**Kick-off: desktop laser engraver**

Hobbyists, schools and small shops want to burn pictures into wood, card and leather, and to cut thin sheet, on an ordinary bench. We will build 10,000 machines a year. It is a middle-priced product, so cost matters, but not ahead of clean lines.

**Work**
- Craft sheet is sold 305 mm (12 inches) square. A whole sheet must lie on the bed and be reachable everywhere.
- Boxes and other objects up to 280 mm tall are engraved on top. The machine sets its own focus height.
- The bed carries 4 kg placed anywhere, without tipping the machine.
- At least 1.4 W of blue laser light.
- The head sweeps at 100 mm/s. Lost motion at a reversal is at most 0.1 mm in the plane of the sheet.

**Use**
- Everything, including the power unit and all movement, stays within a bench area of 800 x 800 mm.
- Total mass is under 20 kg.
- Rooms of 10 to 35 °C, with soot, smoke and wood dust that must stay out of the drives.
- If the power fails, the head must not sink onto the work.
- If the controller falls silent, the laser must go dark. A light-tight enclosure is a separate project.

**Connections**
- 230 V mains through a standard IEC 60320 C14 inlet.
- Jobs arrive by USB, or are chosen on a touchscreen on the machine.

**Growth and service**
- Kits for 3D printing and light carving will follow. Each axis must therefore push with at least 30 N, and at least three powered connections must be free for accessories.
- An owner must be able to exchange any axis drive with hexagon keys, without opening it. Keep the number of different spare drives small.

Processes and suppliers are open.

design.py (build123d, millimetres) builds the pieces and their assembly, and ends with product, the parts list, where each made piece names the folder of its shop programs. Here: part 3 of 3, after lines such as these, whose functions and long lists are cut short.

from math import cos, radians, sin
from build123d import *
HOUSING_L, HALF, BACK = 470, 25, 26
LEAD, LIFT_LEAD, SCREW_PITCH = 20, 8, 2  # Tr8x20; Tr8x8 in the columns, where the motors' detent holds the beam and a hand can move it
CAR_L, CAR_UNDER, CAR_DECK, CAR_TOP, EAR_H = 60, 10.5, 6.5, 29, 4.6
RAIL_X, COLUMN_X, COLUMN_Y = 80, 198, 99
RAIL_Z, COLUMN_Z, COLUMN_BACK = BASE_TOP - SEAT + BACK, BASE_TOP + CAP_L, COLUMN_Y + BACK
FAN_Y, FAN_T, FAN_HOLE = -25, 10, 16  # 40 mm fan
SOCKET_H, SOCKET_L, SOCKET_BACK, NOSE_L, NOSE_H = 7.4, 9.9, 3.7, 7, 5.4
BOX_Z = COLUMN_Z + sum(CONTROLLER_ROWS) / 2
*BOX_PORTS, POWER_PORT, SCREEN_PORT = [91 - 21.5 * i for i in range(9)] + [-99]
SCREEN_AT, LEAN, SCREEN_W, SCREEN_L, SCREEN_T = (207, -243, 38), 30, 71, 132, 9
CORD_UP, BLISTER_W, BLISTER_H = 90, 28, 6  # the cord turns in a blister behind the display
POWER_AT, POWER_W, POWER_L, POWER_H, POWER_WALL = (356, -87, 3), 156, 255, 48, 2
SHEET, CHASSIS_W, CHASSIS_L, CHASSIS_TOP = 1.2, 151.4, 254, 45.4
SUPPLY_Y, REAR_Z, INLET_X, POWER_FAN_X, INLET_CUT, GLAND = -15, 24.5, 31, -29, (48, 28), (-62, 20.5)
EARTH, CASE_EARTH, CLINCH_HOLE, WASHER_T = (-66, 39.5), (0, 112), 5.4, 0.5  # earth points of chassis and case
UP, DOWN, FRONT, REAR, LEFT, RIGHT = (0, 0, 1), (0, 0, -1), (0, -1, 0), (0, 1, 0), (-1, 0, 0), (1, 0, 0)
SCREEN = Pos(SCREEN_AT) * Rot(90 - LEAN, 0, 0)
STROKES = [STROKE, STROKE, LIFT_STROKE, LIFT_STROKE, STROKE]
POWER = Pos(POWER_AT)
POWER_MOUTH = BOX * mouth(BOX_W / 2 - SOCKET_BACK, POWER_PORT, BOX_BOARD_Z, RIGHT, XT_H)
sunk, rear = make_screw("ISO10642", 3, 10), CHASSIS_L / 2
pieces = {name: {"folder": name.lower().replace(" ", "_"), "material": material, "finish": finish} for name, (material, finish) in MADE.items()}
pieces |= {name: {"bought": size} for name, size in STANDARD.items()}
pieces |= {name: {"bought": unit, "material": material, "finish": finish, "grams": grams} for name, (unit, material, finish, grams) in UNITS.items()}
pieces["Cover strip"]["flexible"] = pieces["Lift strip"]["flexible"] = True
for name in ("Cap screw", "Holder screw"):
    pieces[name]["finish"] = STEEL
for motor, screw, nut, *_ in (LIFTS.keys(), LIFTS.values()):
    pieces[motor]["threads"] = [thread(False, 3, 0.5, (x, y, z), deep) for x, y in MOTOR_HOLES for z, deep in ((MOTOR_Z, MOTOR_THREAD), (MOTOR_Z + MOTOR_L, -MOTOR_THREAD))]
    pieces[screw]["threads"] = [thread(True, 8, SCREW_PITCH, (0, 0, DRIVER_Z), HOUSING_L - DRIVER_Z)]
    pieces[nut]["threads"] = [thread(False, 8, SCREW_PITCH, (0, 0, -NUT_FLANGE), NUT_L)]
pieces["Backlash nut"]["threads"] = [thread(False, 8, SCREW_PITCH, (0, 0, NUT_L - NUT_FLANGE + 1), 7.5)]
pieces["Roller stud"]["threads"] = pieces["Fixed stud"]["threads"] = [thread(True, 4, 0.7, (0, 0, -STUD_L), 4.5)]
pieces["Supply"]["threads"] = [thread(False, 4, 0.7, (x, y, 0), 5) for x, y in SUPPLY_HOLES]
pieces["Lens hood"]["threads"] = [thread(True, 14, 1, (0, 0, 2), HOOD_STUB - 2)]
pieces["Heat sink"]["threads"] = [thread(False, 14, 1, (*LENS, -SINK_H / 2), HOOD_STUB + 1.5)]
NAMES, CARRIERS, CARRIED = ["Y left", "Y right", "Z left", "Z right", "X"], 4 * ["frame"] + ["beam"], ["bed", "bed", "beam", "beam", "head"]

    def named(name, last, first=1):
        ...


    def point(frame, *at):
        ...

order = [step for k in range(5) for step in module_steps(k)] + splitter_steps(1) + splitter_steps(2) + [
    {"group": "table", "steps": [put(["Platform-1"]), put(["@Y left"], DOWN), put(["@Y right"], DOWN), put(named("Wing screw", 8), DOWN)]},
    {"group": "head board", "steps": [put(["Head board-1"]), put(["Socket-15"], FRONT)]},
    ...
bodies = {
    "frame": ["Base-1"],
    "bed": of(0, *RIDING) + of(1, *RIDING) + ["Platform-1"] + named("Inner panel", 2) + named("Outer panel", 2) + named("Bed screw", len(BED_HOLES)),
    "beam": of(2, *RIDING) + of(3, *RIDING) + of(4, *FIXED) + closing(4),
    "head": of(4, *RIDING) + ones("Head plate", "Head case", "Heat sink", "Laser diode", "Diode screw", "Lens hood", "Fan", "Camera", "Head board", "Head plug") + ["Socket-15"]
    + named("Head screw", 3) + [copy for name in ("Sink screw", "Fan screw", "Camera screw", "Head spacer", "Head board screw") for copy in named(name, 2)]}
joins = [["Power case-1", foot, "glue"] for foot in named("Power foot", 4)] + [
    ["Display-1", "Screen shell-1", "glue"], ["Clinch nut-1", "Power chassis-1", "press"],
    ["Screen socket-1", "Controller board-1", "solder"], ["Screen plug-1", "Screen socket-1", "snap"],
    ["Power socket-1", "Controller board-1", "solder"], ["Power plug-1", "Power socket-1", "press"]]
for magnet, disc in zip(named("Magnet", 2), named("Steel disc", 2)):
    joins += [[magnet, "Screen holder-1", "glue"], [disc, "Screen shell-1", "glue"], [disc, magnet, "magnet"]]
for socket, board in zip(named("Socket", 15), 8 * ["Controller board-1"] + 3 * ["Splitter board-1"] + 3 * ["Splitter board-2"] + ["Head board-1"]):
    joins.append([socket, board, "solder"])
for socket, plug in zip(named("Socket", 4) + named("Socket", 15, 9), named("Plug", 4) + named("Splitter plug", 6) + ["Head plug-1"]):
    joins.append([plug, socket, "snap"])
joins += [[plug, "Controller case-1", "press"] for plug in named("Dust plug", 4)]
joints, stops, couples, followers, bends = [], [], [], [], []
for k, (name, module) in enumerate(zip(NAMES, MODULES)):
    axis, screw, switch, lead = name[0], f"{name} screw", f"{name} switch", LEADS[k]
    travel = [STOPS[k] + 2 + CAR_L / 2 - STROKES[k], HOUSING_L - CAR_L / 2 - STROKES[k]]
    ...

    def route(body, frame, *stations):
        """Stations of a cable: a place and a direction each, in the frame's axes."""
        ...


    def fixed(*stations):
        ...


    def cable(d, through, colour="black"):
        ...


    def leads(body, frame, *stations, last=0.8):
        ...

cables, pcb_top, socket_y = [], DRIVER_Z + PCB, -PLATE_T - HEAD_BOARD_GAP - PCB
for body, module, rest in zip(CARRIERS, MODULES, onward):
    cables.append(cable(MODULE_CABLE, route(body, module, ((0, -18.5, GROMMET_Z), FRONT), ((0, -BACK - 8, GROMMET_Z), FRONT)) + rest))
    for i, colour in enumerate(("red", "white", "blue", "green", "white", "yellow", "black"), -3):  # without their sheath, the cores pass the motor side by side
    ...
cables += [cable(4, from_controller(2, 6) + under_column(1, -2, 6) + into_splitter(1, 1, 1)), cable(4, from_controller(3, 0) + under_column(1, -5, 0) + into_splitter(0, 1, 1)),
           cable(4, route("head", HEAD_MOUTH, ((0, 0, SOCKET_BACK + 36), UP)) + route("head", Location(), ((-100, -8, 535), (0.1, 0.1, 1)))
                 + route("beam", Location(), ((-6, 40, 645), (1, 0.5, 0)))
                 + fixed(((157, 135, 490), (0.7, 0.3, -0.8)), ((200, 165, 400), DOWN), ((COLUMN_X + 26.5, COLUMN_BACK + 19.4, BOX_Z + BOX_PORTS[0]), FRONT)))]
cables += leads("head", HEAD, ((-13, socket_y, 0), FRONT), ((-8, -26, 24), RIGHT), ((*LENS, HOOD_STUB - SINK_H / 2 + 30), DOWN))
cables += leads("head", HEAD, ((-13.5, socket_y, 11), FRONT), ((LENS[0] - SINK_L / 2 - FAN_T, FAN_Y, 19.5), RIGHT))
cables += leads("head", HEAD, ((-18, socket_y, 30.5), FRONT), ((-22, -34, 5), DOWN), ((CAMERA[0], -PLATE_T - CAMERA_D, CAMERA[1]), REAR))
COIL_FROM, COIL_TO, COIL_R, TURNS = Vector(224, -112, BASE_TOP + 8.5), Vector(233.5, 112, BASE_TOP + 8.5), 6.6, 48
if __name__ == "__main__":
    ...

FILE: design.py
    coil = [(COIL_FROM + (COIL_TO - COIL_FROM) * i / 4 / TURNS + Vector(sin(a), 0, cos(a)) * COIL_R, (cos(a), 0.11, -sin(a))) for i in range(4 * TURNS + 1) for a in [radians(90 * i)]]
    cables.append(cable(3.6, route("frame", SCREEN, ((0, CORD_UP + 8, -5.5), DOWN), ((0, CORD_UP, 3 - SCREEN_T - BLISTER_H), DOWN), ((0, CORD_UP, -SCREEN_T - BLISTER_H - 10), DOWN)) + fixed(
        ((210, -135, 50), (0.2, 0.6, -1)), *coil, ((226, 150, 38), (-0.5, 1, 0.2)), ((207, 178, 90), UP), ((COLUMN_X + 26.5, COLUMN_BACK + 19.4, BOX_Z + SCREEN_PORT), FRONT))))
    terminal_y, terminal_z, inlet_y = SUPPLY_Y + 100, POWER_WALL + SHEET + 14, rear - 24
    cables += [cable(2.4, route("frame", POWER, ((INLET_X + x, inlet_y, REAR_Z + 5), FRONT), ((INLET_X + x, terminal_y, terminal_z), DOWN)), colour)
               for x, colour in ((15, "brown"), (-4, "blue"), (-13, "green"))]
    cables += [cable(2.4, route("frame", POWER, ((INLET_X - 13, inlet_y, REAR_Z + 9), FRONT), ((-48, inlet_y - 4, 39), LEFT), ((EARTH[0] + 4, rear - SHEET - WASHER_T - 3.6, EARTH[1]), LEFT)), "green")]
    cables += leads("frame", POWER, ((-25, terminal_y, terminal_z), UP), ((POWER_FAN_X, rear - SHEET - FAN_T, REAR_Z), REAR))
    # The 24 V lead turns on three times its diameter or more: behind the column, round the base's rear edge, and straight into the supply's terminals
    plug, slant, sweep = Vector(point(POWER_MOUTH, 0, -7.2, SOCKET_BACK + 3.75)), Vector(-0.8, 0, -0.6), 26
    cables.append(cable(6, fixed((plug, REAR), (plug + (Vector(REAR) + slant) * sweep, slant), ((170, 200, 95), (-0.2, 0.6, -0.8)), ((150, 254, 52), (-0.2, 1, -0.5)), ((146, 270, 28), DOWN),
                                 ((168, 255, 3.5), (1, -0.6, 0)), ((204, 218, 3.5), (0.4, -1, 0)), ((240, 135, 3.5), (1, -0.6, 0)), ((290, 105, 8), (0.3, -1, 0.1)))
                        + route("frame", POWER, ((GLAND[0], rear + 22, GLAND[1]), FRONT), ((GLAND[0], rear - 8, GLAND[1]), FRONT), ((-51, terminal_y - 6.5, GLAND[1]), FRONT))))

    def moved(seconds, **millimetres):
        return {"move": {f"{axis}{'' if axis == 'X' else ' left'} screw": 360 * mm / (LIFT_LEAD if axis == "Z" else LEAD) for axis, mm in millimetres.items()}, "seconds": seconds}

    home = {name[0]: HOUSING_L - CAR_L / 2 - s for name, s in zip(NAMES, STROKES)}
    product = {
        "name": "Modular gantry laser engraver", "yearly": 10000, "pieces": pieces, "bodies": bodies, "joins": joins, "joints": joints, "stops": stops,
        "couples": couples, "followers": followers, "bends": bends, "cables": cables, "order": order,
        "show": [moved(1, **home), moved(2.5, Z=-195, Y=-130, X=60), {"light": True, "seconds": 0.2}, moved(0.9, X=-140), moved(0.6, Y=40), moved(0.9, X=60), moved(0.6, Y=-130),
                 {"light": False, "seconds": 0.2}, moved(1, X=0, Y=0, Z=0)],
        "carries": [{"on": named("Inner panel", 2), "newtons": 50}],
        "spec": {"volts": 230, "watts": 320, "work": [{"drive": f"{name} screw", "by": "motor", "out": name[0], "travel": travel, "newtons": 30, "rated": torque}  # Z: two motors at 0.35 A
                                                      for name, travel, torque in (("X", 350, 400), ("Y left", 350, 400), ("Z left", 330, 280))]}}
